Subject: Two-axis clinostat for use inside a CO2 incubator

Hello,

We equip cell biology laboratories. Several of our customers want to grow cells in simulated weightlessness, and then run the same cells at raised gravity. Please design a two-axis clinostat (random positioning machine) that stands in their incubators. We expect to fit 60 a year.

The chamber is 470 mm wide, 450 mm deep and 500 mm high, and everything that moves must stay inside that. One person lifts the machine in and out, so please keep it under 16 kg. The chamber runs at 37 °C, at times 40 °C, and 95 % humidity. The machine must work anywhere from 10 to 45 °C, and its outside must wipe clean.

The largest load is a pack of six 25 cm² flasks, three abreast and two high: 150 × 100 × 60 mm and 1.5 kg. The other common sample is a 90 mm square dish of up to 0.2 kg, which must be changed without tools.

In weightless mode, gravity at the sample should average 0.001 g over a run, with both axes turning without end. One axis needs up to 120°/s. The other needs up to 1400°/s, which gives 3 g at 50 mm from it. We want the acceleration recorded at the middle of the sample carrier, and also well away from the axis for the raised-gravity runs.

Our control unit stands outside the incubator. It supplies 24 V DC, has room for the motor drivers that you choose, holds the stop button and logs over RS-485. The machine may draw 45 W at most, since all of that heats the chamber. Users should see through the glass door whether it is running.

Our technicians service it on site with hand tools. They should be able to change a motor or any wearing electrical part without cutting or soldering a lead.

Regards

## Design

## What spins, and how hard it pulls

The flask pack sets the loads. I size the holder for a stack of 69 mm, above the 60 mm asked. On an 8 mm pad, its centre lies 42.5 mm over the table's back and 48.5 mm from the axis.

- Gravity torque, about either axis: 1.5 × 9.81 × 0.0485 = 0.71 N·m. The raised clamp and its nuts, about 0.15 kg lifted by some 65 mm, add 0.10, which makes 0.81.
- At 1400°/s (24.4 rad/s): 1.5 × 24.4² × 0.0485 = 43 N outward. With 15 N of weight, the flasks push on their clamp with 58 N, so I rate it at 60 N.
- Weightless mode must run slowly. At 50 mm, 0.001 g of centrifugal acceleration is reached at √(0.0098 / 0.05) = 0.44 rad/s, about 4 rpm.

## Two still motors in a 470 mm chamber

A frame turns about a horizontal axis between two uprights, and a table turns inside it. The axes cross at 90°, 243 mm above the shelf.

| Choice | Option | Outcome |
|---|---|---|
| Table's motor | On the turning frame | 0.44 kg to counterweight; four 2 A phase leads and an encoder must cross a slip ring |
| | Outside the left hub | Plate 13, motor 48 and encoder 14 make the machine 491 wide: too wide |
| | Low at the rear of the stand, with a belt | Chosen; needs a gear train through the frame |
| Frame's support | One upright | About 7.4 kg at 138 mm from two bearings 7 mm apart: 73 × 138 / 7 = 1440 N on each |
| | Two uprights | Chosen; each hub carries about half the weight |
| Data from the table | Radio and battery | A battery to charge or change in damp air |
| | Slip rings | Chosen; they wear, so they must come out easily |

The frame's window is 226 × 220 mm. The tallest thing on the table, the outer accelerometer's head, sweeps 102.4 mm. The frame's inside is 112 mm from the axis there, which leaves over 9 mm. The frame's ends sweep √(200² + 30.3²) = 202 mm.

## Outer axis: one spur stage

The motor is a closed-loop NEMA 17 stepper with 0.55 N·m holding torque, and I count on half of that. A 17-tooth pinion drives a 68-tooth gear, module 0.8: 0.275 × 4 = 1.1 N·m, rated 1.05 after losses, against 0.81 needed. The tooth force is 1.05 / 0.0272 = 39 N.

Two 6805 bearings carry the right stub, and a 6001 the left one. Both hubs are located axially, so the frame ties the uprights together against the 43 N that rotates with the load. I estimate 0.2 mm of sway, to be tested.

## Inner axis: round three corners

The path is a belt (15 to 24 teeth), a pinion and a free gear on the outer axis (18 to 50), a bevel ring and pinion (40 to 20), two mitres, and a bevel pinion and wheel (20 to 40). The ratio is 1.6 × 2.78 × 0.5 × 2 = 4.44. With 15 % lost, 0.275 × 4.44 × 0.85 gives 1.04 N·m, rated 1.03, against 0.81. At 1400°/s, with the frame at rest, the motor turns at 233.3 × 4.444 = 1037 rpm.

The belt pulls 2 × 0.275 / 0.00716 = 77 N, while the motor's shaft may carry 28 N. So the small pulley gets its own shaft on two 626 bearings, joined to the motor by an Oldham coupling. The belt lies 15.4 mm outside the nearer bearing, and the bearings are 13 mm apart: 91 N on the far one and 168 N on the near one.

The free gear rides on the outer axis, so turning the frame also turns the table. The controller must correct for this.

## Holding samples upside down

The table is a 12 mm plate. On its back, two nuts on M5 posts, 160 mm apart, press a cross-braced clamp on the flasks. The 9 mm necks leave 151 mm between them for the 150 mm pack. As a central load on the 18 × 5 mm spine, 60 N gives 60 × 160 / 4 / 75 = 32 MPa. The nuts' preload adds to that, but 6061-T6 yields only at about 276 MPa, or 517 N in all.

The front has a tray on a foam pad. Two crossed rubber bands hold the dish, so it is changed by hand. At full speed a 0.2 kg dish pulls with 0.2 × 24.4² × 0.0255 + 2 = 5 N. I estimate that the bands press with 6 to 8 N.

A steel weight on the back offsets the outer sensor's arm, and the empty flask holder offsets the tray.

## Leads across endless joints

Two sealed six-way capsule slip rings carry 5 V and I2C, and the one at the right hub also carries the table's home signal. Each rotor is turned by a nylon dog lying loose in a slot. The leads meet in a potted junction block with plugs. One accelerometer lies on the table's axis, the other 93 mm from it.

Two M12 sockets on the right housing take motor power and signals. The inner motor's leads run down a groove in the right upright to sealed M8 connectors under the rear cover. A display and a green lamp face the door.

## Materials and processes at 60 a year

This volume doesn't repay moulds or dies, so pieces are cut, bent, milled and turned.

| Pieces | Material | Process | Asked of the shape |
|---|---|---|---|
| Base, uprights | Aluminium 6061-T6 | Laser blank, then milled | Bores and pockets from one side |
| Frame, hubs, table, motor plates | Aluminium 6061-T6 | Milled or turned, mostly anodised | Bearing seats open to the tool |
| Skins, housing, sheet covers | Stainless 304 | Laser, bend, TIG, polish | Constant 1 or 1.5 mm sheet |
| Stubs, spindles, shafts, knobs, larger spur gears | Stainless 303 | Turned, milled, hobbed | Journals open toward the ends |
| Spur pinions | Stainless 420 | Hobbed, hardened, ground | Bore or journals ground last |
| Slip ring couplings | PA12 | Nylon powder printing | Slit for the lead |
| Gaskets, pads, feet | Closed-cell foam; EPDM rubber for the feet | Laser cut; the pads' edges then sealed with a flexible skin | Flat outlines |
| Boards | FR4 | Etched, varnished | Unlike plugs for the sensor board's two leads |

Bought: motors, bevel gears, belt, pulleys, 17 sealed stainless bearings, slip rings, connectors, sensors, seal and fasteners.

## Assembly, and the way back in

Build each upright with its hub and motor, and the frame with its gears. Fix the right side to the base, screw the frame to its stub, run its lead, and slide the left side over the idle stub. Skins, housing and table follow. Last, fill the outside screws' sockets and counterbores, and the spare threads, with neutral-cure silicone, which a pick clears for service.

For service, the left side slides off once the cap, end screw, left skin and that upright's screws are out and its threaded dowels are drawn. The housing lifts 100 mm on looped leads and unplugs. The table's slip ring comes out with the idle cover, flask clamp and sensor lid off, two screws and two plugs.

## Check

Motor brakes, asked for below, are still missing from the model that follows, and hold up its release.

| Target | Verdict |
|---|---|
| 470 × 450 × 500 mm | Met without brakes: 420 × 405 × 445, frame swept round. 50 mm of width remains for the outer motor's brake and the cable plugs, so use angled plugs and check that both fit |
| Under 16 kg | Expected: stand, frame and table are estimated at 8.9 + 4.0 + 1.9 = 14.8 kg, which leaves 1.2 kg for the brakes. Weigh the first |
| 1.5 kg flask pack | Fits on paper, with 1 mm to spare between the necks: measure the buyer's flasks before release. Torque covered on both axes by calculation |
| 0.2 kg dish, no tools | Changed by hand; band force to be tested |
| 0.001 g average | To be tested |
| 120 and 1400°/s, 3 g | Ratios allow it; motor torque at 1037 rpm to be tested |
| 10 to 45 °C, 95 % humidity | To be tested |
| Wipes clean | Partly met: the large surfaces are polished or anodised. Open screw sockets, counterbores and spare threads, knurled knobs and the foam pads' bare edges would need a brush, so the holes are to be filled at assembly (not shown in the model), the knobs have smooth lobes and the edges are sealed. The holder posts' threads still need a brush: ask the buyer whether that will do. If not, the holder needs smooth posts |
| 24 V, 45 W | 24 V met; power to be tested. The two motor drivers, for 24 V and 2 A, are still to be chosen |
| Acceleration recorded | Provided at 0 and 93 mm, with RS-485 wired to the signal socket for the log |
| Running state visible | Met: lamp and display |
| Service without soldering | Met: motors and slip rings unplug |

Weak spots, all still open:

- There is no brake. When the stop cuts power, an offset flask pack swings down. Each motor needs a spring-set brake of at least 0.4 N·m, twice the 0.81 / 4 = 0.2 N·m that reaches the outer one, fed through spare ways of the signal socket from the drivers' supply, which the stop cuts. Work out the outer brake's length against the 50 mm left for cable plugs, and both brakes' current against the 45 W.
- The model has no door switch, so frame and table spin on when the door is opened. Ask the buyer whether the control unit can take one.
- The inner train has about 1.3° of backlash, and M3 set screws on flats carry its torque. Run it with an offset pack; if a screw works loose, pin the gears.
- The table's slip ring makes 336,000 turns a day at full speed. Get its life in turns from the maker, and set the change interval by it before release.
- The left hub has a 0.5 mm running gap, not a lip seal. If the damp test shows water getting in or grease getting out, it needs one.
- Forward tipping has a margin of 1.6. If the base ended at the uprights, about 15 N·m would stand against 12.6 N·m. So the base and its front feet reach 40 mm further forward, where the frame sweeps above them anyway. At the worst angle, 43 N from the flasks and 6 N from the raised clamp act 272 mm from the front edge: 13.3 N·m. Against that stand 7.4 kg at 123 mm and 8.9 kg at about 155 mm, less 0.7 N·m because flasks and clamp then lie forward of the axis: about 21.7 N·m. Test it at full speed.
- Two stacked 75 cm² flasks, about 80 mm high, need another holder.

design.py (build123d, millimetres) builds the pieces and their assembly, and ends with product, the parts list, where each made piece names the folder of its shop programs. Its other words: bodies: what moves as one, the first standing still; joins: how the copies of a body hold; joints: a tree, each at 0 in the pose drawn; couples: gears, screws, belts and cables; cables: drawn only; order: each copy with the way it comes from, and how far; show: about six seconds of the product at work; in_place: wound, tied or threaded where it sits; yearly: how many are made in a year; spec: the ratings, loads, sizes and flows of such a product; drives: what moves each axis; tools: tool points with their payload. Part 1 of 4:

FILE: design.py
"""Benchtop two-axis clinostat (random positioning machine) for a CO2 incubator.

Both motors stand still. The outer one turns the frame through a spur stage at the right hub. The inner one reaches the
left hub by a toothed belt, and from there the sample table through a spur stage and three bevel meshes in the frame.
"""

import math
from functools import cache

from build123d import *


# ---------------------------------------------------------------- axes and pose
AXIS_Z = 243  # height of the point where the two axes cross
TILT = 30
SPIN = 9
SHEET = 1  # skins and covers
BREAK = 0.4  # lead-in of seats and journals

# ---------------------------------------------------------------- stand
FOOT_L, FOOT_W, FOOT_T, FOOT_R = 50, 30, 4, 2
BASE_T = 8
DECK = FOOT_T + BASE_T
FRONT, REAR = -83, 200
BASE_FRONT = FRONT - 40  # the base reaches ahead of the uprights, so that a spinning load can't tip the machine forward
UPRIGHT_T, UPRIGHT_CHAMFER = 10, 1.5
LEFT_IN, RIGHT_IN = -164, 147
LEFT_OUT, RIGHT_OUT = LEFT_IN - UPRIGHT_T, RIGHT_IN + UPRIGHT_T
TOP_Z, TOP_FRONT, TOP_REAR = 291, -78, 61
BROW_Z, WAIST, KNEE_Z = 264, (-48, 140), 95
HAND_HOLE, HAND_AT = (85, 58, 24), (10, 81)
BASE_WINDOWS, BASE_WINDOW_Y, BASE_WINDOW_R = ((-128, -19), (19, 111)), (-64, 62), 10
UPRIGHT_SCREW_Y, UPRIGHT_DOWEL_Y = (-35, 25, 85, 145), (-15, 125)
PULL_DOWEL = (6, 16, 4, 6)  # ISO 8733, with a thread by which it is drawn, so that the left side slides off for service
SKIN_SCREWS = ((-72, 285), (154, 148), (-41, 147), (54, 285))  # the right skin has the first two, and the housing's screws
SKIRT_SCREW_Y, SKIRT_Z = (-50, 56, 193), 8.5
GUSSET_H, GUSSET_FOOT, GUSSET_KNEE, GUSSET_TOP = 39, 32, 13, 15
GUSSET_LONG, GUSSET_SHORT = 40, 10
GUSSET_Y = (FRONT + GUSSET_LONG / 2, 123)
GUSSET_SCREW_X, GUSSET_SCREW_Z = 16, 27
REAR_COVER = ((86, DECK + SHEET), (100, DECK + SHEET), (100, 45), (160, 92), (REAR + SHEET, 92), (REAR + SHEET, FOOT_T))
REAR_COVER_SCREW_X, REAR_COVER_SCREW_Y = (-120, -8.5, 103), 91.5
CAP_D, CAP_T, CAP_PCD, CAP_RECESS = 54, 3, 44, 1

# left hub: the idle bearing, the spur stage of the inner drive and its belt
LEFT_DRUM_D, LEFT_DRUM_L, LEFT_DRUM_FLOOR, LEFT_DRUM_BORE = 96, 22.5, 7, 89
TROUGH_D, TROUGH = 93, (8, 19.5)  # it keeps the grease that the pinion flings off
LABYRINTH_GAP, LABYRINTH_WALL, LABYRINTH_L = 0.5, 2, 4  # a collar of the gear cover turns inside the drum's lip
LEFT_SPIGOT_D = 34
LEFT_DRUM_PCD, LEFT_DRUM_ANGLES = 70, (0, 120, 240)
FREE_M, FREE_Z, PINION_Z = 1, 50, 18
FREE_CENTRES, PINION_ANGLE = FREE_M * (FREE_Z + PINION_Z) / 2, -60
GEAR_FACE, BACKLASH = 7, 0.06
BELT_PITCH, BELT_TEETH, BELT_W, BELT_ANGLE = 3, 171, 6, -47
MOTOR_PULLEY_Z, PINION_PULLEY_Z = 15, 24
MOTOR_PULLEY_R, PINION_PULLEY_R = (z * BELT_PITCH / (2 * math.pi) for z in (MOTOR_PULLEY_Z, PINION_PULLEY_Z))
BELT_QUARTER = BELT_PITCH * (BELT_TEETH - (MOTOR_PULLEY_Z + PINION_PULLEY_Z) / 2) / 4
BELT_CENTRES = BELT_QUARTER + math.sqrt(BELT_QUARTER**2 - (PINION_PULLEY_R - MOTOR_PULLEY_R) ** 2 / 2)
PULLEY_L, PULLEY_FLANGE_T, PULLEY_HUB = 8, 0.6, (12, 7)
MOTOR_FLANGE_D, PINION_FLANGE_D = 18, 25
BELT_WAY_W, POCKET_DEPTH = 30, 8.5  # the slackened belt lifts over the flanges in this channel
PINION_SEAT_PLAY = 0.1
# the pinion runs between a located bearing in the drum's floor and a floating one in a bridge, which passes between the free gear and the gear cover's collar
BRIDGE_W, BRIDGE_H, BRIDGE_GAP, BRIDGE_ROOM_D = 14.4, 15.5, 1, 22
BRIDGE_SCREW_ANGLE, BRIDGE_DOWEL_ANGLE, BRIDGE_SUNK = 39, 26, 5.5
MOTOR_PLATE_T = 12
INNER_PLATE, INNER_PLATE_SCREWS, BELT_TAKE_UP = (46, 68, 6), ((12, 27), (12, -27), (-12, -27)), 3
MOTOR_S, MOTOR_L, MOTOR_ENCODER_L, MOTOR_SHAFT_L = 42.3, 48, 14, 20
MOTOR_HOLES, MOTOR_PILOT_D = 31, 22  # NEMA 17 face
# The belt pulls harder than the motor's shaft may carry. So its pulley has a shaft of its own, on two bearings in the plate's boss, and an Oldham coupling joins the two shafts
BOSS_W, BOSS_L, BOSS_LIP = 42, 60, 1.5
PULLEY_BEARING_Z, PULLEY_SHAFT_START, PULLEY_FLAT_L = (7, 20), -8, 13
OLDHAM_D, OLDHAM_L, OLDHAM_HUB, OLDHAM_REACH = 16, 18, 7, 6.5
KEY_NOTCH, KEY_HOLE = 4, 6  # a key reaches the set screws of pulley and coupling through these

# right hub: the located bearings and the spur stage of the outer drive
RIGHT_DRUM_D, RIGHT_DRUM_L, RIGHT_SPIGOT_D, RIGHT_SPIGOT_L = 76, 24, 46, 1.5
RIGHT_DRUM_PCD, RIGHT_DRUM_ANGLES = 66, (45, 135, 225, 315)
DRIVE_M, DRIVE_Z, DRIVE_PINION_Z = 0.8, 68, 17
DRIVE_CENTRES = DRIVE_M * (DRIVE_Z + DRIVE_PINION_Z) / 2
DRIVE_GEAR_X, DRIVE_GEAR_PCD, DRIVE_GEAR_FLOOR, STUB_END_X = 149.5, 17, 2, 151
GEAR_POCKET_D, PINION_POCKET_D = 58, 18
OUTER_PLATE = ((-17, -44), (67, 23), 6)  # corners about the axis, and their radius
OUTER_PLATE_T, OUTER_PLATE_RELIEF, OUTER_SCREW_SUNK = 13, 1, 5  # the plate is relieved over the gear, since it stands on the upright's rolled face
OUTER_PLATE_SCREWS, OUTER_PLATE_DOWELS = ((61.5, 17), (61.5, -37), (-10, -37)), ((61.5, 0), (6, -37))
HOME_R, HOME_MARK_D = 20, 7.5
SLIP_D, SLIP_L, SLIP_FLANGE_D, SLIP_FLANGE_T, SLIP_PCD, SLIP_NOSE_D, SLIP_NOSE_L = 12.4, 19, 24, 2, 18, 5, 8
SLIP_STAND, SLIP_HOLE = 5.5, 13  # each slip ring is screwed on from outside, with its flange so far from its shaft's end
SLIP_SEAT_X = DRIVE_GEAR_X + GEAR_FACE + SLIP_STAND
# a coupling on each rotor's nose has a dog, which lies loose in a slot of the shaft's end: it drives by form, and bears 0.7 of offset
COUPLING_D, COUPLING_L, COUPLING_GAP, COUPLING_SLIT, COUPLING_BOND, COUPLING_BORE = 10, 4, 1, 3.2, 0.15, 6.8
DOG_W, DOG_LEAD_IN, DOG_SLOT_W, DOG_SLOT_DEPTH, DOG_SLOT_R = 2.6, 0.8, 4, 3.5, 5.5
CABLE_WAY, CABLE_WAY_W, CABLE_WAY_OPEN = ((45, 131), (88, 131), (182, 56)), 12, 28
MOTOR_LEAD_D, MOTOR_LEAD_PITCH = 3.5, 6
# Each motor's phases part at a keyed connector of 3 mm pitch, whose fixed half snaps into a bracket under the outer motor.
# The two differ in size, so that they can't be swapped: columns of two ways, and place up the bracket's leg
PHASE_PLUGS = {"Outer": (2, 31), "Inner": (3, 15)}
PHASE_PITCH, PHASE_H, PHASE_BACK, PHASE_FRONT, PHASE_NOSE, PHASE_GRIP, PHASE_EAR, PHASE_BARB = 3, 6.9, 8, 9, 6, 8, 1.8, 0.5
PHASE_CATCH, PHASE_LATCH_W = 5, 2.4
BRACKET_AT, BRACKET_T, BRACKET_W, BRACKET_FOOT, BRACKET_LEG, BRACKET_SCREWS = (42, -33), 1.5, 16, 23, 40, ((-9, 0), (-18, 0))
# The inner motor's two leads part again under the rear cover, at sealed M8 connectors that are clipped to the base
M8_D, M8_L, M8_THREAD, M8_REACH = 10, 28, 8, 6.5
CLIP_X, CLIP_Y, CLIP_W, CLIP_T, CLIP_REACH, CLIP_HOLE = 60, {"Motor": 182, "Encoder": 150}, 10, 1.2, 13, 4.4
CLIP_GRIP = 2 * CLIP_T + 0.2
BOARD, BOARD_AT, BOARD_HOLES, BOARD_T, BOARD_LIFT = (76, 56), (25, 165), (68, 48), 1.6, 5
BOARD_PLUGS = {"signal": (0, -21), "inner encoder": (31, -3), "outer encoder": (20, 21), "slip ring": (1, 21), "home": (-15, 21), "display": (-31, 9), "lamp": (-31, -9)}

# drive housing
HOUSING_T = 1.5
FLANGE_X = RIGHT_OUT + SHEET
HOUSING_X = FLANGE_X + HOUSING_T
HOUSING_OUT, HOUSING_FRONT, HOUSING_REAR = 238, -22, 72
HOUSING_TOP, HOUSING_KNEE, HOUSING_BOTTOM, HOUSING_R = 274, 134, 114, 12
FLANGE = ((-46, 112), (86, 112), (86, 255), (62.5, 288), (-46, 288))
FLANGE_OPENING = ((-20, 122), (70, 122), (70, 260.5), (62, 272), (-20, 272))
HOUSING_SCREWS = ((-25, 283), (55, 283), (80, 145), (80, 225), (-41, 235), SKIN_SCREWS[2])
# the flange seats on the skin, and so squeezes the foam gasket from 3 to 2
GASKET_LINE, GASKET_R = ((-33, 118.5), (73, 118.5), (73, 261.5), (63, 275.5), (-33, 275.5)), 6
GASKET_W, GASKET_T, GROOVE_W, GROOVE_DEPTH = 4, 3, 5, 1
CABLE_SEAL, CABLE_SEAL_LAP = (13, 4.9, 12), 0.3  # two of these close the cable way; with the gasket over them, the foam is squeezed by a quarter
DISPLAY_AT, DISPLAY_BEZEL, DISPLAY_BODY, DISPLAY_GLASS, DISPLAY_STUDS = (204, 182), (60, 42, 2), (42, 32, 12), (40, 24), 52
LAMP_AT, LAMP_D = (212, 145), 16
SOCKET_Y, SOCKET_Z, SOCKET_D = (28, 54), 165, 16  # M12 panel sockets

# ---------------------------------------------------------------- frame, about the crossing point: x along axis 1, z along axis 2
FRAME_HALF = 29  # half the thickness of the core
WINDOW_X, WINDOW_Z, WINDOW_R, HORN_LAND = 113, 110, 16, 1
SIDE_T, BEAM_T = 7, 12
SIDE_OUT, BEAM_OUT = WINDOW_X + SIDE_T, WINDOW_Z + BEAM_T
CORNER_SCREW, CORNER_DOWEL = (23, 116), (10, 112)
HUB_BAND, HUB_RECESS, HUB_CHAMFER = 22, 2, 1.5
HUB_RING_D, HUB_RING_T, HUB_PCD, HUB_ANGLES, HUB_PILOT_D, HUB_BORE, HUB_BUSH_L = 34, 3, 20, (30, 150, 270), 12, 8, 15
IDLE_PCD, IDLE_ANGLES, IDLE_PILOT_D = 24, (45, 135, 225, 315), 15
WIRE_WAY_W, WIRE_WAY_FLOOR, WIRE_COVER_END, WIRE_NOTCH_Z = 6, 1.5, 93, 30
WIRE_COVER_SCREWS = [(y, z) for y in (-14, 14) for z in (42, 72)]
TRIM_SCREWS, BEAM_TRIM_X = ((-14, -42), (14, -42)), 89  # spare threads for trim weights
COVER_PLAY = 0.3  # a side, for the scatter of bending and welding
COVER_IN = FRAME_HALF + COVER_PLAY
COVER_RIM, COVER_SHORT, COVER_SHOULDER, COVER_LONG, COVER_TOP, BULGE = 88, 135, 168, 167, 200, 30
COVER_TAB, GEAR_TAB = (22, 68), (8, 58)  # half width and place of the tabs' ends
TAB_SCREW, GEAR_TAB_SCREW = (14, 100), (17, 81)
STEP_SCREWS = [(y, z) for y in (-17, 17) for z in (178, 193)]
FACE_SCREW, WEIGHT_FACE_SCREW = (15, 168), (71, 174)
TOWER_WALL, TOWER_TOP, TOWER_SHELF, TOWER_REACH, TOWER_SCREW_Y = 7, 197.5, (160, 173), 22, 22
SLIP_SEAT_Z = 165  # the table's slip ring is a wear part: it is screwed on from outside, and both its leads unplug
JUNCTION, JUNCTION_X, JUNCTION_PITCH, JUNCTION_SCREW_Y = (12, 52, 9), 54, 12, 22
PLUG_D, PLUG_L, PLUG_DEPTH = 5, 14, 5  # it passes the drive stub and the side plate's groove
WEIGHT_T, WEIGHT_TOP, WEIGHT_SCREW_Y, WEIGHT_HOLE_D, WEIGHT_HOLE_Z = 12, 180, 18, 24, 156
GEAR_COVER_R, GEAR_COVER_T, GEAR_COVER_WALL, GEAR_COVER_HOLE = 50, 20, 2, 54
GEAR_COVER_ROOM, GEAR_COVER_WAY = (51, -40, 26), 16
GEAR_COVER_SCREWS = ((-23, -49), (23, -49), (-14, 33), (14, 33))
GEAR_COVER_OUT = SIDE_OUT + GEAR_COVER_T
HOME_X, HOME_GAP = 40, 0.5  # the sensors are sure to 0.85 on stainless steel, and are set on their threads

# bevel train; all gears are greased
BEVEL_M, BEVEL_Z, BEVEL_PINION_Z, BEVEL_FACE, MITRE_FACE = 1, 40, 20, 6, 5
PINION_BACK, MITRE_BACK, RING_BACK, WHEEL_BACK = 28, 20, 17, 22  # from the cone's apex to the back face
BEVEL_HUB_D, BEVEL_SET_SCREW = 16, 4
RING_BORE, RING_PCD, RING_ANGLES = 25, 32, (0, 120, 240)
SLOT_W, SLOT_DEPTH, SLOT_START = 26, 4, 12.5
SHAFT_LIFT = 12  # of a transfer shaft over its slot's floor
SIDE_SHAFT_X, END_SHAFT_Z = SIDE_OUT - SLOT_DEPTH + SHAFT_LIFT, BEAM_OUT - SLOT_DEPTH + SHAFT_LIFT
SHAFT_D, SHAFT_L, SHAFT_FLAT, FLAT_DEPTH, SHOULDER_D = 6, 104, 11, 0.5, 8
SHIM_D, SHIM_T = 8, 1.5
BLOCK_T, BLOCK_W, BLOCK_EAR, BLOCK_TOP, BLOCK_SCREW = 8, 44, 6, 9, 18
BLOCK_FACES = (PINION_BACK + SHIM_T, SIDE_SHAFT_X - MITRE_BACK - SHIM_T)  # their outer faces, from the pinion's apex
MITRE_SHIM_T = END_SHAFT_Z - MITRE_BACK - BLOCK_FACES[1]
# The block at each shaft's pinion stops against a rib in the slot. The other stands clear of the rib, and is screwed down through wide holes where the shaft puts it; the shims are ground to suit the mesh.
RIB_W, RIB_PLAY, BLOCK_HOLE, TONGUE_LEAD_IN = 8, 1, 3.6, 0.6
FREE_NOSE, FREE_LIP, FREE_HUB_D, FREE_HUB_L = 8, 1.5, 40, 4
FREE_BACK_X = SIDE_SHAFT_X + RING_BACK + FREE_HUB_L + GEAR_FACE
IDLE_BEARING_X, STUB_NIP = 161, 0.5  # the stub ends short of the bearing, so that its screw clamps all three inner rings
# The idle bearing is located too, so that the frame ties the two uprights together against the sway of a spinning load; their spring takes up the stack's scatter
IDLE_CIRCLIP, IDLE_GROOVE_W = (23.6, 29.4, 1.2), 1.3  # DIN 472

# sealed stainless ball bearings with C3 clearance: bore, outside, width
B6805, B6001, B6801, B6800, B686, B626, B685 = (25, 37, 7), (12, 28, 8), (12, 21, 5), (10, 19, 5), (6, 13, 5), (6, 19, 6), (5, 11, 5)
B6001_LIP, B686_LIP, B626_LIP, B685_LIP = 25, 10.5, 16.5, 9  # the bore of a shoulder that touches the outer ring only
B685_SHOULDER = 6.4  # it touches the inner ring only
SEAL = (28, 40, 7)
SEAL_LIP = 1.5
DRIVE_BEARING_X = RIGHT_IN - RIGHT_DRUM_L + SEAL[2] + SEAL_LIP
END_PLAY = 0.05
TIGHT, SNUG, EASY = 0.01, 0.005, 0.02  # a ring's press where its other ring slides, its light press beside a shoulder, and a spigot's play
J5, H7, BONDED = 0.002, 0.01, 0.02  # over size: a small bearing's journal, a seat in which it floats, and one for retaining compound
FLOAT = 0.5  # between a floating bearing and its shoulder
DOWEL_PLAY, DOWEL_PRESS = 0.05, 0.02  # holes are reamed over size for a dowel's free end, and under size for its fast end
DOWEL_SLIP = 3 + DOWEL_PLAY

# ---------------------------------------------------------------- table, about the crossing point: z along axis 2, its front toward -y
TABLE_T, TABLE_END, TABLE_CORNER, TABLE_HALF = 12, 93.8, 55, 73
YOKE_L, YOKE_W, YOKE_IN, YOKE_OUT, LEDGE_Z = 96, 24, 94, 106, 84
CLAMP_W, CLAMP_SCREW, SPINDLE_FLAT, CLAMP_GAP = 28, 9, 4.5, 0.3
COLLAR_D, DRIVE_SPINDLE_END, IDLE_SPINDLE_END = 12.5, 155, SLIP_SEAT_Z - SLIP_STAND
SPINDLE_BORE, SPINDLE_BORE_STEP = 6, 128  # a JST SH plug of 4 ways passes it
LATCH_L, LATCH_W, LATCH_T, LATCH_EAR, LATCH_SUNK = 44, 9.6, 8, 6, 3
LATCH_Z, LATCH_SCREW, LATCH_HOLE, TABLE_DOWEL = 89, 17, 6, 38
BAR_L, BAR_W, BAR_T, BAR_Z, BAR_SCREW = 110, 10.6, 5, 78.4, 46
ARM_W, ARM_H, ARM_L, ARM_SCREW, ARM_BORE, ARM_CHAMFER, HEAD_L = 22, 15, 74, 7, 6.8, 1.5, 14
# the head is a cap that is bonded on an oblong spigot of the arm, which lines up the accelerometer's axes with the table's; the board lies on a ledge in it
HEAD_POCKET, HEAD_POCKET_R, HEAD_LEAD_IN, HEAD_LEDGE, HEAD_ROOM = (18, 11, 6.5), 2.5, 0.6, 1, 3
ARM_SPIGOT_L, ARM_SPIGOT_PLAY = 4, 0.15
RIM_BOARD = (17.4, 10.4)
STOP_X, STOP_W, STOP_L, STOP_T, STOP_SCREW, STOP_CHAMFER = 63, 11, 80, 9, 34, 1.2
STOP_NOTCH, STOP_NOTCH_L, STOP_NOTCH_PLAY = 2, 6.5, 0.3  # high enough for the tray to hinge out
KNOB_D, KNOB_T, KNOB_NECK_D, KNOB_NECK_L = 16, 7, 9, 13
KNOB_LOBES, KNOB_LOBE_R, KNOB_TURN = 6, 2.5, 50  # each lobe is round for this angle to both sides of its tip
KNOB_THREAD, KNOB_THREAD_L, KNOB_RELIEF_D, KNOB_RELIEF_L = 5, 10, 3.9, 1.5
PAD, PAD_R, PAD_NOTCH, PAD_SQUEEZE = (108, 145, 12), 3, 9, 0.5  # the pad holds the tray's feet up in their notches, and keeps the thumb screw loaded
TRAY_LEG, TRAY_EAR, TRAY_EAR_W, TRAY_HOLE = 56.5, 69, 14, 4
TRAY_TAB_W, TRAY_TAB_Z, TRAY_LUG_Z, TRAY_LUG_L = 6, 22, 66, 5
TRAY_FOOT_W, TRAY_FOOT_H, TRAY_FOOT_Z, TRAY_FOOT_REACH = 20, 8, 20, 3
HOOKS = [(x, z) for x in (-42, 0, 42) for z in (-67, 67)]
HOOK_D, HOOK_NECK_D, HOOK_L = 7, 5, 7.5
DISH, DISH_R, DISH_Z, DISH_WALL = (90, 90, 14), 8, 5, 1
BAND_W, BAND_T = 2.2, 1.2

# The back carries the flask holder: two thumb nuts on posts press a cross-braced clamp on a stack of flasks or plates, and the pad under it keeps them loaded.
# A nut goes on knob first for stacks up to 25 high, and neck first, through the clamp, for those up to 69. The holder is drawn empty and run down
HOLDER_BAR_T, HOLDER_BAR_SCREW = 7, 14
POST_D, POST_L, POST_LIFT, POST_NUT = 5, 60, 0.5, (8, 2.5)
POST_Z = 80  # three 25 cm2 flasks lie abreast between the nuts' necks
HOLDER_T, HOLDER_SPINE, HOLDER_BRACE, HOLDER_BRACE_END, HOLDER_HOLE = 5, 18, 20, (38, 54), 9.6
HOLDER_NUT_T, HOLDER_NECK_D, HOLDER_NECK_L, HOLDER_THREAD_L = 8, 9, 26, 15
HOLDER_PAD, HOLDER_PAD_PLAY = (96, 144, 8), 0.5
PAYLOAD, PAYLOAD_HEIGHT = 1.5, 42.5  # the rated load in kg, and its centre over the table's back: the middle of the tallest stack

# the sensor's pocket in the table's back is closed by a lid on a foam gasket, squeezed from 3 to 2, and by a bush round its leads
SENSOR_BOARD, SENSOR_HOLES, SENSOR_POCKET, SENSOR_POCKET_R = (28, 48), 41, (32, 52, 7), 3.5
SENSOR_PLUGS = {"bus": (-7, 12), "rim": (7, 12)}
WELL_Z, WELL_DEPTH = 42, 10.5
LEAD_HOLE, LEAD_HOLE_Y, LEAD_BUSH_L, LEAD_SLOT_W, LEAD_SLOT_Z = 6.8, -0.5, 8, 14, 82
BUS_LEAD, RIM_LEAD = (2.5, 1.4), (2, -1.6)  # diameter, and place across the bush
LID_SEAT_W, LID_SEAT_DEPTH, LID_GASKET_T, LID_GASKET_PLAY = 4, 2, 3, 0.25
LID, LID_T, LID_SCREWS = (56, -34, 50), 1.5, [(x, z) for x in (-24, 24) for z in (-18, 34)]

# the table is balanced in two planes: a weight on the back offsets the arm, and the empty holder offsets the tray
ARM_WEIGHT, ARM_WEIGHT_Z, ARM_WEIGHT_SCREW, ARM_WEIGHT_SUNK = (60, 15, 23), 97.5, 14, 11

# ---------------------------------------------------------------- screws and their holes
PITCH = {2.5: 0.45, 3: 0.5, 4: 0.7, 5: 0.8}
CLEAR = {2.5: 2.9, 3: 3.4, 4: 4.5, 5: 5.5}
CAP_HEAD = {2.5: 4.5, 3: 5.5, 4: 7, 5: 8.5}
COUNTERBORE = {3: 6, 4: 7.5}
BUTTON_HEAD = {2.5: (4.7, 1.4, 1.5), 3: (5.7, 1.65, 2), 5: (9.5, 2.75, 3)}
HEX_HEAD = {4: (7, 2.8)}
HEX_KEY = {2.5: 2, 3: 2.5, 4: 3, 5: 4}
WASHER, STUB_WASHER = (4.3, 9, 0.8), (5.3, 15, 2)
SUNK_HEAD = 2.24  # ISO 10642, times the thread's diameter
POINT = math.tan(math.radians(31))  # height of a drill's point over its radius

X, Y, Z = Vector(1, 0, 0), Vector(0, 1, 0), Vector(0, 0, 1)
LOW = (Align.CENTER, Align.CENTER, Align.MIN)
HIGH = (Align.CENTER, Align.CENTER, Align.MAX)


def polar(r, angle, about=(0, 0)):
    return about[0] + r * math.cos(math.radians(angle)), about[1] + r * math.sin(math.radians(angle))


def circle_of(d, angles, about=(0, 0)):
    return [polar(d / 2, a, about) for a in angles]


def grid(w, h, about=(0, 0)):
    return [(about[0] + i * w / 2, about[1] + j * h / 2) for i in (-1, 1) for j in (-1, 1)]


def on_x(x, spots):
    return [(x, a, b) for a, b in spots]


def on_y(y, spots):
    return [(a, y, b) for a, b in spots]


def on_z(z, spots):
    return [(a, b, z) for a, b in spots]


def pair(a, b):
    return [(-a, b), (a, b)]


def facing(way, spots):
    """Places at the spots whose z points along way."""
    return [Plane(origin=spot, z_dir=way).location for spot in spots]


def turned(*outline):
    """A solid of revolution about z from (diameter, z) corners; a third number chamfers that corner."""
    corners = [Vector(c[0] / 2, c[1]) for c in outline]
    points = []
    for k, (corner, given) in enumerate(zip(corners, outline)):
        beside = (corners[k - 1], corners[(k + 1) % len(corners)])
        points += [corner + (b - corner).normalized() * given[2] for b in beside] if len(given) > 2 else [corner]
    with BuildPart() as part:
        with BuildSketch(Plane.XZ):
            with BuildLine():
                Polyline(*points, close=True)
            make_face()
        revolve(axis=Axis.Z)
    return part.part


@cache
def plain(d, depth):
    return turned((0, 0), (d, 0), (d, -depth), (0, -depth))


@cache
def blind(d, depth):
    return turned((0, 0), (d, 0), (d, -depth), (0, -depth - POINT * d / 2))


@cache
def tapped(d, depth):
    """A blind thread, drilled three pitches deeper."""
    core, floor = round(d - PITCH[d], 2), -depth - 3 * PITCH[d]
    return turned((0, 0), (d, 0), (d, -depth), (core, -depth), (core, floor), (0, floor - POINT * core / 2))


@cache
def countersunk(d, depth):
    head = SUNK_HEAD * d
    return turned((0, 0), (head, 0), (CLEAR[d], (CLEAR[d] - head) / 2), (CLEAR[d], -depth), (0, -depth))


@cache
def counterbored(d, sunk, depth):
    return turned((0, 0), (COUNTERBORE[d], 0), (COUNTERBORE[d], -sunk), (CLEAR[d], -sunk), (CLEAR[d], -depth), (0, -depth))


@cache
def seat(d, deep, lip_d, depth):
    """A bearing seat with its lead-in, and the hole through its shoulder."""
    return turned((0, 0), (d + 2 * BREAK, 0), (d, -BREAK), (d, -deep), (lip_d, -deep), (lip_d, -depth), (0, -depth))


@cache
def bored(d, depth):
    """A through hole H7 with its lead-in."""
    return turned((0, 0), (d + 2 * BREAK, 0), (d, -BREAK), (d, -depth), (0, -depth))


def drill(hole, way, spots):
    """Cuts the hole into the piece in hand at each spot of a face that looks along way."""
    with Locations(*facing(way, spots)):
        add(hole, mode=Mode.SUBTRACT)


def oblong(low, high, r=0, mode=Mode.ADD):
    """A rectangle from corner to corner in the sketch in hand."""
    w, h = high[0] - low[0], high[1] - low[1]
    with Locations((low[0] + w / 2, low[1] + h / 2)):
        if r:
            RectangleRounded(w, h, r, mode=mode)
        else:
            Rectangle(w, h, mode=mode)


def rounded(corners, r, grown=0):
    """The face within these corners, rounded to r and grown all round."""
    with BuildSketch() as sketch:
        Polygon(*corners, align=None)
        fillet(sketch.vertices(), r)
        if grown:
            offset(amount=grown)
    return sketch.sketch


def block(low, high, mode=Mode.ADD):
    with Locations(low):
        Box(*(b - a for a, b in zip(low, high)), align=(Align.MIN,) * 3, mode=mode)


# ---------------------------------------------------------------- sheet metal
def turns(path):
    """The angle through which a path turns left at each inner corner."""
    ways = [math.degrees(math.atan2(b[1] - a[1], b[0] - a[0])) for a, b in zip(path, path[1:])]
    return [(b - a + 180) % 360 - 180 for a, b in zip(ways, ways[1:])]


def sheet_face(path, t, radii, depth):
    """Lines and arcs at that depth in a sheet that lies to the right of path and is bent with these inside radii."""
    corners = [Vector(p) for p in path]
    ways = [(b - a).normalized() for a, b in zip(corners, corners[1:])]
    rights = [Vector(w.Y, -w.X) for w in ways]
    edges, at = [], corners[0] + rights[0] * depth
    for k, (turn, r) in enumerate(zip(turns(path), radii)):
        radius, hand = (r, -1) if turn > 0 else (r + t, 1)
        back = radius * math.tan(math.radians(abs(turn) / 2))
        start, end = corners[k + 1] - ways[k] * back, corners[k + 1] + ways[k + 1] * back
        centre = start + rights[k] * radius * hand
        middle = centre - (rights[k] + rights[k + 1]).normalized() * (radius * hand - depth)
        start, end = start + rights[k] * depth, end + rights[k + 1] * depth
        edges += [Edge.make_line(at, start), Edge.make_three_point_arc(start, middle, end)]
        at = end
    return edges + [Edge.make_line(at, corners[-1] + rights[-1] * depth)]


def bent(path, t, radii=None):
    """The section of that sheet."""
    near, far = (sheet_face(path, t, radii or [t] * len(path), depth) for depth in (0, t))
    return Face(Wire([*near, Edge.make_line(near[-1] @ 1, far[-1] @ 1), *far, Edge.make_line(far[0] @ 0, near[0] @ 0)]))


# ---------------------------------------------------------------- teeth
def half_tooth(m, z, r, backlash):
    """Half the angle that a 20 degree involute tooth takes at radius r."""
    involute = lambda a: math.tan(a) - a
    base = m * z / 2 * math.cos(math.radians(20))
    return (math.pi * m / 2 - backlash) / (m * z) + involute(math.radians(20)) - involute(math.acos(min(base / r, 1)))


def spur_outline(m, z):
    """A tooth points along x."""
    tip, root = m * (z / 2 + 1), m * (z / 2 - 1.25)
    foot = max(root, m * z / 2 * math.cos(math.radians(20)))
    edges = []
    for k in range(z):
        at = lambda r, side, k=k: polar(r, 360 * k / z + side * math.degrees(half_tooth(m, z, r, BACKLASH)))
        edges += [Edge.make_three_point_arc(*(at(r, side) for r in (foot, (foot + tip) / 2, tip))) for side in (-1, 1)]
        edges += [Edge.make_line(at(root, side), at(foot, side)) for side in (-1, 1) if foot > root]
        edges.append(Edge.make_three_point_arc(at(tip, -1), at(tip, 0), at(tip, 1)))
        edges.append(Edge.make_three_point_arc(at(root, 1), polar(root, 360 * (k + 0.5) / z), at(root, -1, k + 1)))
    return Face(Wire(edges))


def bevel_gear(z, mate, face, back, hub_d, bore):
    """A straight bevel gear with its cone's apex at the origin, its back toward +z and a gap between teeth along x."""
    cone = math.atan2(z, mate)
    reach = BEVEL_M * math.hypot(z, mate) / 2
    virtual = z / math.cos(cone)
    pitch_r = BEVEL_M * virtual / 2
    heel = lambda h, side=0: Vector(reach * math.sin(cone) + h * math.cos(cone), side, reach * math.cos(cone) - h * math.sin(cone))
    flank = [polar(pitch_r + h * BEVEL_M, math.degrees(math.pi / virtual - half_tooth(BEVEL_M, virtual, pitch_r + h * BEVEL_M, BACKLASH))) for h in (-1.25, -0.6, 0, 0.6, 1.2)]
    gap = [heel(r - pitch_r, s) for r, s in flank] + [heel(r - pitch_r, -s) for r, s in flank[::-1]]
    toe = 1 - face / reach
    rim = [heel(-1.8 * BEVEL_M) * toe, heel(BEVEL_M) * toe, heel(BEVEL_M), heel(-1.8 * BEVEL_M)]
    rim = [(2 * p.X, p.Z) for p in rim]
    hub = [(hub_d, rim[-1][1]), (hub_d, back, BREAK)] if hub_d else [(rim[-1][0], back, BREAK)]
    cutter = Solid.make_loft([Wire.make_polygon([p * f for p in gap]) for f in (toe - 0.05, 1.05)], ruled=True)
    with BuildPart() as gear:
        add(turned((bore, rim[0][1]), *rim, *hub, (bore, back, BREAK)))
        with PolarLocations(0, z):
            add(cutter, mode=Mode.SUBTRACT)
        if hub_d:
            drill(plain(3, hub_d / 2), X, [(hub_d / 2, 0, back - BEVEL_SET_SCREW)])
    return gear.part


def in_mesh(line, angle, z, mate):
    """The angle of the mate of a spur gear that stands at angle, with their centres along line."""
    return line + 180 + 180 / mate - (angle - line) * z / mate


# ================================================================ stand
AXIS = (0, AXIS_Z)
PINION_AT = polar(FREE_CENTRES, PINION_ANGLE, AXIS)
INNER_MOTOR_AT = polar(BELT_CENTRES, BELT_ANGLE, PINION_AT)
OUTER_MOTOR_AT = (DRIVE_CENTRES, AXIS_Z)
CABLE_WAY_ANGLE = turns(CABLE_WAY)[0]
CABLE_WAY_X = RIGHT_OUT + CABLE_SEAL_LAP - CABLE_SEAL[1]


def about(centre, spots):
    return [(centre[0] + a, centre[1] + b) for a, b in spots]


UPRIGHT_MID = (LEFT_IN - UPRIGHT_T / 2, RIGHT_IN + UPRIGHT_T / 2)
BASE_SCREWS = [(x, y) for x in UPRIGHT_MID for y in UPRIGHT_SCREW_Y] + [(x, y) for x in (LEFT_IN + GUSSET_SCREW_X, RIGHT_IN - GUSSET_SCREW_X) for y in GUSSET_Y]
BASE_DOWELS = [(x, y) for x in UPRIGHT_MID for y in UPRIGHT_DOWEL_Y]
BASE_SCREW_SUNK = 4.2
GUSSET_SCREWS = [(y, DECK + GUSSET_SCREW_Z) for y in GUSSET_Y]
SKIRT_SCREWS = [(y, SKIRT_Z) for y in SKIRT_SCREW_Y]
CAP_ANGLES = (90, 210, 330)
MOTOR_SCREWS = grid(MOTOR_HOLES, MOTOR_HOLES)
MOTOR_SCREW_SUNK = 4
BOARD_SCREWS = grid(*BOARD_HOLES, BOARD_AT)
BRIDGE_SCREWS, BRIDGE_DOWELS = ([polar(FREE_CENTRES, PINION_ANGLE + s * angle) for s in (-1, 1)] for angle in (BRIDGE_SCREW_ANGLE, BRIDGE_DOWEL_ANGLE))
CLIP_SCREWS = [(CLIP_X, y - CLIP_REACH) for y in CLIP_Y.values()]


def make_base():
    with BuildPart() as base:
        with BuildSketch():
            oblong((LEFT_OUT, BASE_FRONT), (RIGHT_OUT, REAR))
            fillet(vertices().group_by(Axis.Y)[0], FOOT_R)
            for x0, x1 in BASE_WINDOWS:
                oblong((x0, BASE_WINDOW_Y[0]), (x1, BASE_WINDOW_Y[1]), BASE_WINDOW_R, Mode.SUBTRACT)
        extrude(amount=BASE_T)
        drill(counterbored(4, BASE_SCREW_SUNK, BASE_T), -Z, on_z(0, BASE_SCREWS))
        drill(plain(PULL_DOWEL[0] - DOWEL_PRESS, BASE_T), -Z, on_z(0, BASE_DOWELS))
        drill(plain(3, BASE_T), Z, [(x, REAR_COVER_SCREW_Y, BASE_T) for x in REAR_COVER_SCREW_X])
        drill(plain(4, BASE_T), Z, on_z(BASE_T, CLIP_SCREWS))
        drill(tapped(3, 6), Y, [(x, REAR, SKIRT_Z - FOOT_T) for x in REAR_COVER_SCREW_X])
        for x, way in ((LEFT_OUT, -X), (RIGHT_OUT, X)):
            drill(tapped(3, 6), way, [(x, y, SKIRT_Z - FOOT_T) for y in SKIRT_SCREW_Y])
    return base.part


def make_foot():
    with BuildPart() as foot:
        with BuildSketch():
            RectangleRounded(FOOT_L, FOOT_W, FOOT_R)
        extrude(amount=FOOT_T)
    return foot.part


def upright_outline(bottom):
    """Seen from the right: x runs to the rear, y up."""
    with BuildSketch() as outline:
        with BuildLine():
            ThreePointArc((FRONT, DECK), WAIST, (TOP_FRONT, BROW_Z))
            skirt = [(FRONT, bottom)] if bottom < DECK else []
            Polyline((TOP_FRONT, BROW_Z), (TOP_FRONT, TOP_Z), (TOP_REAR, TOP_Z), (REAR, KNEE_Z), (REAR, bottom), *skirt, (FRONT, DECK))
        make_face()
        for corner, r in (((TOP_FRONT, BROW_Z), 30), ((TOP_FRONT, TOP_Z), 5), ((TOP_REAR, TOP_Z), 5), ((REAR, KNEE_Z), 10)):
            fillet(outline.vertices().sort_by_distance(corner)[0], r)
        with Locations(HAND_AT):
            RectangleRounded(*HAND_HOLE, mode=Mode.SUBTRACT)
    return outline.sketch


def upright_plate(inward):
    """The edges of its inner face are chamfered, but for the one on the base."""
    with BuildPart() as plate:
        extrude(upright_outline(DECK), amount=UPRIGHT_T, dir=Z)
        inner = plate.faces().sort_by(Axis((0, 0, 0), inward))[-1]
        chamfer(inner.outer_wire().edges().sort_by(Axis.Y)[1:], UPRIGHT_CHAMFER)
    return plate.part


def upright_fixings(outer_z, way, skin_screws):
    drill(tapped(4, 9.5), -Y, [(y, DECK, UPRIGHT_T / 2) for y in UPRIGHT_SCREW_Y])
    drill(blind(PULL_DOWEL[0] + DOWEL_PLAY, 9), -Y, [(y, DECK, UPRIGHT_T / 2) for y in UPRIGHT_DOWEL_Y])
    drill(countersunk(4, UPRIGHT_T), way, on_z(outer_z, GUSSET_SCREWS))
    drill(tapped(3, 6), way, on_z(outer_z, skin_screws))


def make_left_upright():
    """Its outer face is z = 0; the belt runs in a channel under the skin."""
    with BuildPart() as upright:
        add(upright_plate(Z))
        with BuildSketch():
            with Locations(polar(BELT_CENTRES / 2, BELT_ANGLE, PINION_AT)):
                SlotCenterToCenter(BELT_CENTRES, BELT_WAY_W, rotation=BELT_ANGLE)
        extrude(amount=POCKET_DEPTH, mode=Mode.SUBTRACT)
        with BuildSketch():  # hub and motor come in with their pulleys fitted
            with Locations(PINION_AT):
                Circle(BELT_WAY_W / 2)
            with Locations(INNER_MOTOR_AT):
                SlotCenterToCenter(BELT_TAKE_UP, BELT_WAY_W, rotation=BELT_ANGLE)
            with Locations(AXIS):
                Circle(LEFT_SPIGOT_D / 2)
        extrude(amount=UPRIGHT_T, mode=Mode.SUBTRACT)
        upright_fixings(0, -Z, SKIN_SCREWS)
        drill(countersunk(4, UPRIGHT_T), -Z, on_z(0, circle_of(LEFT_DRUM_PCD, LEFT_DRUM_ANGLES, AXIS)))
        drill(plain(3, UPRIGHT_T), -Z, on_z(0, circle_of(CAP_PCD, CAP_ANGLES, AXIS)))
        drill(plain(4, UPRIGHT_T), -Z, on_z(0, about(INNER_MOTOR_AT, INNER_PLATE_SCREWS)))
    return upright.part


def gasket_ring(width):
    return rounded(GASKET_LINE, GASKET_R, width / 2) - rounded(GASKET_LINE, GASKET_R, -width / 2)


def make_right_upright():
    """Its inner face is z = 0; the drive gears and the inner motor's cables lie in pockets, and the housing's gasket in a groove."""
    with BuildPart() as upright:
        add(upright_plate(-Z))
        with BuildSketch(Plane.XY.offset(UPRIGHT_T)):
            with Locations(AXIS):
                Circle(GEAR_POCKET_D / 2)
            with Locations(OUTER_MOTOR_AT):
                Circle(PINION_POCKET_D / 2)
            for start, end in zip(CABLE_WAY, CABLE_WAY[1:]):
                SlotArc(Edge.make_line(start, end), CABLE_WAY_W)
        extrude(amount=-POCKET_DEPTH, mode=Mode.SUBTRACT)
        extrude(Plane.XY.offset(UPRIGHT_T) * gasket_ring(GROOVE_W), amount=GROOVE_DEPTH, dir=-Z, mode=Mode.SUBTRACT)
        with BuildSketch():
            with Locations(AXIS):
                Circle(RIGHT_SPIGOT_D / 2)
            with Locations(polar(-CABLE_WAY_OPEN / 2, CABLE_WAY_ANGLE, CABLE_WAY[-1])):
                SlotCenterToCenter(CABLE_WAY_OPEN, CABLE_WAY_W, rotation=CABLE_WAY_ANGLE)
        extrude(amount=UPRIGHT_T, mode=Mode.SUBTRACT)
        upright_fixings(UPRIGHT_T, Z, SKIN_SCREWS[:2])
        drill(plain(3, UPRIGHT_T), Z, on_z(UPRIGHT_T, [*HOUSING_SCREWS[:2], *circle_of(RIGHT_DRUM_PCD, RIGHT_DRUM_ANGLES, AXIS)]))
        drill(plain(4, UPRIGHT_T), Z, on_z(UPRIGHT_T, about(AXIS, OUTER_PLATE_SCREWS)))
        drill(blind(3 - DOWEL_PRESS, 6), Z, on_z(UPRIGHT_T, about(AXIS, OUTER_PLATE_DOWELS)))
        drill(tapped(3, 6.5), Z, on_z(UPRIGHT_T, [*BOARD_SCREWS, *HOUSING_SCREWS[2:]]))
    return upright.part


def make_left_skin():
    with BuildPart() as skin:
        extrude(upright_outline(FOOT_T), amount=SHEET, dir=Z)
        drill(plain(CLEAR[3], SHEET), Z, on_z(SHEET, [*SKIN_SCREWS, *SKIRT_SCREWS, *circle_of(CAP_PCD, CAP_ANGLES, AXIS)]))
        drill(plain(B6001[1] + 2, SHEET), Z, [(*AXIS, SHEET)])
    return skin.part


def make_right_skin():
    with BuildPart() as skin:
        extrude(upright_outline(FOOT_T), amount=SHEET, dir=Z)
        extrude(rounded(GASKET_LINE, GASKET_R, GROOVE_W / 2 + 0.5), amount=SHEET, dir=Z, mode=Mode.SUBTRACT)
        drill(plain(CLEAR[3], SHEET), Z, on_z(SHEET, [*SKIN_SCREWS[:2], *SKIRT_SCREWS, *HOUSING_SCREWS]))
    return skin.part


def make_gusset():
    """It stands on z = 0 against the upright at x = 0; its slanted faces follow the upright's edge."""
    with BuildPart() as gusset:
        with BuildSketch(Plane.XZ):
            Polygon((0, 0), (GUSSET_FOOT, 0), (GUSSET_FOOT, GUSSET_KNEE), (GUSSET_TOP, GUSSET_H), (0, GUSSET_H), align=None)
        extrude(amount=GUSSET_LONG / 2, both=True)
        with BuildSketch(Plane.YZ):
            Polygon(*pair(GUSSET_LONG / 2, 0), *pair(GUSSET_SHORT / 2, GUSSET_H)[::-1], align=None)
        extrude(amount=GUSSET_FOOT, mode=Mode.INTERSECT)
        drill(tapped(4, 9.5), -Z, [(GUSSET_SCREW_X, 0, 0)])
        drill(tapped(4, 7.5), -X, [(0, 0, GUSSET_SCREW_Z)])
    return gusset.part


def make_rear_cover():
    with BuildPart() as cover:
        extrude(Plane.YZ.offset(LEFT_IN + 0.4) * bent(REAR_COVER, SHEET), amount=RIGHT_IN - LEFT_IN - 0.8, dir=X)
        drill(plain(4, SHEET), Z, [(x, REAR_COVER_SCREW_Y, DECK + SHEET) for x in REAR_COVER_SCREW_X])
        drill(plain(4, SHEET), Y, [(x, REAR + SHEET, SKIRT_Z) for x in REAR_COVER_SCREW_X])
    return cover.part


def make_hub_cap():
    with BuildPart() as cap:
        add(turned((0, CAP_RECESS), (B6001[1], CAP_RECESS), (B6001[1], 0), (CAP_D, 0), (CAP_D, CAP_T, 0.5), (0, CAP_T)))
        drill(countersunk(3, CAP_T), Z, on_z(CAP_T, circle_of(CAP_PCD, CAP_ANGLES)))
    return cap.part


def make_left_drum():
    """It seats on the upright at z = 0 and opens toward the frame; the idle bearing is bonded against its lip, behind a circlip."""
    room, bore, (low, high) = LEFT_DRUM_BORE, B6001[1] + BONDED, TROUGH
    lip, groove, groove_d = -LEFT_IN - IDLE_BEARING_X, -LEFT_IN - IDLE_END_X, IDLE_CIRCLIP[1]
    with BuildPart() as drum:
        add(turned((bore, 0.2 - UPRIGHT_T, BREAK), (LEFT_SPIGOT_D - EASY, 0.2 - UPRIGHT_T, BREAK), (LEFT_SPIGOT_D - EASY, 0), (LEFT_DRUM_D, 0),
                   (LEFT_DRUM_D, LEFT_DRUM_L, 0.5), (room, LEFT_DRUM_L, BREAK), (room, high), (TROUGH_D, high), (TROUGH_D, low), (room, low), (room, LEFT_DRUM_FLOOR),
                   (B6001_LIP, LEFT_DRUM_FLOOR), (B6001_LIP, lip), (bore, lip), (bore, groove), (groove_d, groove), (groove_d, groove - IDLE_GROOVE_W), (bore, groove - IDLE_GROOVE_W)))
        drill(seat(B626[1] + BONDED, B626[2] + PINION_SEAT_PLAY, B626_LIP, LEFT_DRUM_FLOOR), -Z, [(*polar(FREE_CENTRES, PINION_ANGLE), 0)])
        drill(plain(4, LEFT_DRUM_FLOOR), -Z, on_z(0, circle_of(LEFT_DRUM_PCD, LEFT_DRUM_ANGLES)))
        drill(plain(3, LEFT_DRUM_FLOOR), -Z, on_z(0, BRIDGE_SCREWS))
        drill(plain(3 - DOWEL_PRESS, LEFT_DRUM_FLOOR), -Z, on_z(0, BRIDGE_DOWELS))
    return drum.part


def make_pinion_bridge():
    """It stands on the drum's floor at z = 0, about the drum's axis; the pinion's nose bearing floats in its bore, under a lip that keeps it on the journal."""
    centre, room = polar(FREE_CENTRES, PINION_ANGLE), GEAR_FACE + 2 * BRIDGE_GAP
    with BuildPart() as bridge:
        with BuildSketch():
            SlotArc(Edge.make_three_point_arc(BRIDGE_SCREWS[0], centre, BRIDGE_SCREWS[1]), BRIDGE_W)
        extrude(amount=BRIDGE_H)
        drill(plain(BRIDGE_ROOM_D, room), -Z, [(*centre, 0)])
        drill(seat(B685[1] + H7, B685[2] + FLOAT, B685_LIP, BRIDGE_H - room), -Z, [(*centre, room)])
        drill(blind(DOWEL_SLIP, 6), -Z, on_z(0, BRIDGE_DOWELS))
        drill(counterbored(3, BRIDGE_SUNK, BRIDGE_H), Z, on_z(BRIDGE_H, BRIDGE_SCREWS))
    return bridge.part


RIGHT_DRUM_SUNK = 11
SNAP_GROOVE_X = DRIVE_BEARING_X + 2 * B6805[2]

def make_right_drum():
    """It seats on the upright at z = 0, with the seal toward the frame at -z; its two bearings are bonded against the lip, behind a snap ring."""
    lip, groove, bore = DRIVE_BEARING_X - RIGHT_IN, SNAP_GROOVE_X - RIGHT_IN, B6805[1] + BONDED
    with BuildPart() as drum:
        add(turned((SEAL[1], -RIGHT_DRUM_L, BREAK), (RIGHT_DRUM_D, -RIGHT_DRUM_L, 2), (RIGHT_DRUM_D, 0), (RIGHT_SPIGOT_D - EASY, 0), (RIGHT_SPIGOT_D - EASY, RIGHT_SPIGOT_L, BREAK),
                   (bore, RIGHT_SPIGOT_L, BREAK), (bore, groove + 1.6), (38.2, groove + 1.6), (38.2, groove), (bore, groove),
                   (bore, lip), (33, lip), (33, lip - SEAL_LIP), (SEAL[1], lip - SEAL_LIP)))
        drill(counterbored(3, RIGHT_DRUM_SUNK, RIGHT_DRUM_L), -Z, on_z(-RIGHT_DRUM_L, circle_of(RIGHT_DRUM_PCD, RIGHT_DRUM_ANGLES)))
    return drum.part


def motor_face(centre, face, pilot_l, sunk):
    """NEMA 17: the pilot bore and four screws, put in from z = 0."""
    drill(bored(MOTOR_PILOT_D + 0.1, pilot_l), Z, [(*centre, face)])
    drill(counterbored(3, sunk, face), -Z, on_z(0, about(centre, MOTOR_SCREWS)))


BOSS_SEAT = PULLEY_BEARING_Z[1] + B626[2]
OLDHAM_Z = BOSS_L - MOTOR_SHAFT_L + OLDHAM_REACH - OLDHAM_L
OLDHAM_SCREWS = ((OLDHAM_HUB / 2, SHAFT_D), (OLDHAM_L - OLDHAM_HUB / 2, 5))  # place along it, and the shaft that each bears on


def make_inner_motor_plate():
    """It lies on the upright at z = 0; the pulley shaft's bearings are bonded into its boss, and the motor stands on the boss's end."""
    with BuildPart() as plate:
        with BuildSketch():
            RectangleRounded(*INNER_PLATE)
            with Locations(*INNER_PLATE_SCREWS):  # the belt is tightened along these
                SlotCenterToCenter(BELT_TAKE_UP, CLEAR[4], rotation=BELT_ANGLE, mode=Mode.SUBTRACT)
        extrude(amount=MOTOR_PLATE_T)
        Box(INNER_PLATE[0], BOSS_W, BOSS_L, align=LOW)
        drill(seat(B626[1] + BONDED, BOSS_SEAT, B626_LIP, BOSS_SEAT + BOSS_LIP), -Z, [(0, 0, 0)])
        motor_face((0, 0), BOSS_L, BOSS_L - BOSS_SEAT - BOSS_LIP, MOTOR_SCREW_SUNK)
        drill(blind(CLEAR[4], BOSS_L / 2), Z, on_z(BOSS_L, MOTOR_SCREWS))  # the long screws' holes are stepped, so that two drills meet
        block((0, -KEY_NOTCH / 2, 0), (INNER_PLATE[0] / 2, KEY_NOTCH / 2, KEY_NOTCH), Mode.SUBTRACT)
        drill(plain(KEY_HOLE, INNER_PLATE[0] / 2), X, [(INNER_PLATE[0] / 2, 0, OLDHAM_Z + z) for z, _ in OLDHAM_SCREWS])
    return plate.part


SLIP_SCREWS = circle_of(SLIP_PCD, (90, 270))


def slip_seat(deep, depth):
    """The recess for a slip ring's flange, and the hole through its floor."""
    return turned((0, 0), (SLIP_FLANGE_D + 0.2, 0), (SLIP_FLANGE_D + 0.2, -deep), (SLIP_HOLE, -deep), (SLIP_HOLE, -depth), (0, -depth))


def make_outer_motor_plate():
    with BuildPart() as plate:
        with BuildSketch():
            oblong(*OUTER_PLATE)
        extrude(amount=OUTER_PLATE_T)
        Cylinder(GEAR_POCKET_D / 2, OUTER_PLATE_RELIEF, align=LOW, mode=Mode.SUBTRACT)
        motor_face((DRIVE_CENTRES, 0), OUTER_PLATE_T, OUTER_PLATE_T, OUTER_SCREW_SUNK)
        drill(slip_seat(RIGHT_OUT + OUTER_PLATE_T - SLIP_SEAT_X, OUTER_PLATE_T), Z, [(0, 0, OUTER_PLATE_T)])
        drill(plain(2.5, OUTER_PLATE_T), Z, on_z(OUTER_PLATE_T, SLIP_SCREWS))
        drill(plain(5, OUTER_PLATE_T), Z, [(0, -HOME_R, OUTER_PLATE_T)])
        drill(plain(CLEAR[4], OUTER_PLATE_T), Z, on_z(OUTER_PLATE_T, OUTER_PLATE_SCREWS))
        drill(plain(DOWEL_SLIP, OUTER_PLATE_T), Z, on_z(OUTER_PLATE_T, OUTER_PLATE_DOWELS))
        drill(plain(3, OUTER_PLATE_T), Z, on_z(OUTER_PLATE_T, about(BRACKET_AT, BRACKET_SCREWS)))
    return plate.part


BRACKET = ((-BRACKET_FOOT, BRACKET_T), (0, BRACKET_T), (0, BRACKET_LEG))


def phase_width(columns):
    return PHASE_H + (columns - 2) * PHASE_PITCH


def make_plug_bracket():
    with BuildPart() as bracket:
        extrude(Plane.XZ * bent(BRACKET, BRACKET_T), amount=BRACKET_W / 2, both=True)
        with BuildSketch(Plane.YZ):
            for columns, z in PHASE_PLUGS.values():
                with Locations((0, z)):
                    Rectangle(PHASE_H + 0.2, phase_width(columns) + 2 * PHASE_EAR + 0.2)
                with Locations((-PHASE_H / 2, z)):  # the socket's catch passes through this
                    Rectangle(4 * PHASE_BARB, PHASE_LATCH_W + 0.6)
        extrude(amount=BRACKET_T, mode=Mode.SUBTRACT)
        drill(plain(CLEAR[3], BRACKET_T), Z, on_z(BRACKET_T, BRACKET_SCREWS))
    return bracket.part


# ---------------------------------------------------------------- drive housing: a band, two panels and a flange, TIG welded all round and polished
HOUSING_BAND = ((HOUSING_X, HOUSING_TOP), (HOUSING_OUT, HOUSING_TOP), (HOUSING_OUT, HOUSING_KNEE), (HOUSING_X, HOUSING_BOTTOM))
HOUSING_RADII = (HOUSING_R, HOUSING_R)


def housing_outline():
    edges = sheet_face(HOUSING_BAND, HOUSING_T, HOUSING_RADII, 0)
    return Face(Wire([*edges, Edge.make_line(edges[-1] @ 1, edges[0] @ 0)]))


def make_housing_band():
    path = (*HOUSING_BAND[:-1], (HOUSING_X + 0.4, HOUSING_BOTTOM + 0.1))  # its slanted end stands on the flange with one edge
    with BuildPart() as band:
        extrude(Plane.XZ.offset(-HOUSING_FRONT - HOUSING_T) * bent(path, HOUSING_T, HOUSING_RADII), amount=HOUSING_REAR - HOUSING_FRONT - 2 * HOUSING_T, dir=Y)
        drill(plain(SOCKET_D + 0.2, HOUSING_T), X, [(HOUSING_OUT, y, SOCKET_Z) for y in SOCKET_Y])
    return band.part


def make_housing_front():
    with BuildPart() as panel:
        extrude(housing_outline(), amount=HOUSING_T, dir=Z)
        with BuildSketch():
            with Locations(DISPLAY_AT):
                RectangleRounded(DISPLAY_BODY[0] + 0.6, DISPLAY_BODY[1] + 0.6, 1)
            with Locations(*about(DISPLAY_AT, pair(DISPLAY_STUDS / 2, 0))):
                Circle(CLEAR[3] / 2)
            with Locations(LAMP_AT):
                Circle(LAMP_D / 2 + 0.1)
        extrude(amount=HOUSING_T, mode=Mode.SUBTRACT)
    return panel.part


def make_housing_rear():
    with BuildPart() as panel:
        extrude(housing_outline(), amount=HOUSING_T, dir=Z)
    return panel.part


def make_housing_flange():
    with BuildPart() as flange:
        extrude(rounded(FLANGE, 3) - rounded(FLANGE_OPENING, 3), amount=HOUSING_T, dir=Z)
        drill(plain(4, HOUSING_T), Z, on_z(HOUSING_T, HOUSING_SCREWS))
    return flange.part


def make_housing_gasket():  # at its free thickness
    with BuildPart() as gasket:
        extrude(gasket_ring(GASKET_W), amount=GASKET_T, dir=Z)
    return gasket.part


def make_cable_seal():  # one half, at its free size
    width, height, length = CABLE_SEAL
    with BuildPart() as half:
        with BuildSketch():
            oblong((-width / 2, -CABLE_SEAL_LAP), (width / 2, height - CABLE_SEAL_LAP))
            with Locations(*pair(MOTOR_LEAD_PITCH / 2, 0)):
                Circle(MOTOR_LEAD_D / 2, mode=Mode.SUBTRACT)
        extrude(amount=length)
    return half.part


def make_interface_board():
    with BuildPart() as board:
        with BuildSketch():
            RectangleRounded(*BOARD, 2)
            with Locations(*grid(*BOARD_HOLES)):
                Circle(3.2 / 2, mode=Mode.SUBTRACT)
        extrude(amount=BOARD_T)
    return board.part


# ================================================================ outer drive: z along axis 1
DRIVE_GEAR_ANGLES = (60, 180, 300)
FLAG_ANGLE = 270 + TILT


def make_drive_stub():
    """Its flange bears on the frame at z = 0; the sensor lead passes through it."""
    shoulder, end = DRIVE_BEARING_X - SIDE_OUT, STUB_END_X - SIDE_OUT
    with BuildPart() as stub:
        add(turned((HUB_BORE, -4, BREAK), (HUB_PILOT_D - EASY, -4, BREAK), (HUB_PILOT_D - EASY, 0), (HUB_RING_D, 0), (HUB_RING_D, 2.5), (SEAL[0], 2.5),
                   (SEAL[0], shoulder, BREAK), (B6805[0] + SNUG, shoulder), (B6805[0] + SNUG, end, BREAK), (HUB_BORE, end)))
        drill(tapped(4, 9), -Z, on_z(0, circle_of(HUB_PCD, HUB_ANGLES)))
        drill(tapped(3, 7.5), Z, on_z(end, circle_of(DRIVE_GEAR_PCD, DRIVE_GEAR_ANGLES)))
    return stub.part


def make_drive_gear():
    hub, floor = SNAP_GROOVE_X - DRIVE_GEAR_X, DRIVE_GEAR_FLOOR
    with BuildPart() as gear:
        extrude(spur_outline(DRIVE_M, DRIVE_Z), amount=GEAR_FACE, dir=Z)
        Cylinder(SEAL[0] / 2, -hub, align=HIGH)  # the screws clamp the bearings' inner rings through this
        drill(seat(B6805[0] + 0.03, floor - hub, COUPLING_BORE, GEAR_FACE - hub), -Z, [(0, 0, hub)])
        drill(countersunk(3, GEAR_FACE - floor), Z, on_z(GEAR_FACE, circle_of(DRIVE_GEAR_PCD, DRIVE_GEAR_ANGLES)))
        drill(plain(HOME_MARK_D, GEAR_FACE), Z, [(*polar(HOME_R, FLAG_ANGLE), GEAR_FACE)])  # the home sensor's mark
        dog_slot(GEAR_FACE)
    return gear.part


def dog_slot(end):
    """In a shaft's end, from its bore toward +x."""
    with BuildSketch(Plane.XY.offset(end), mode=Mode.PRIVATE) as slot:
        SlotArc(Edge.make_line((0, 0), (DOG_SLOT_R, 0)), DOG_SLOT_W)
    extrude(slot.sketch, amount=DOG_SLOT_DEPTH, dir=-Z, mode=Mode.SUBTRACT)
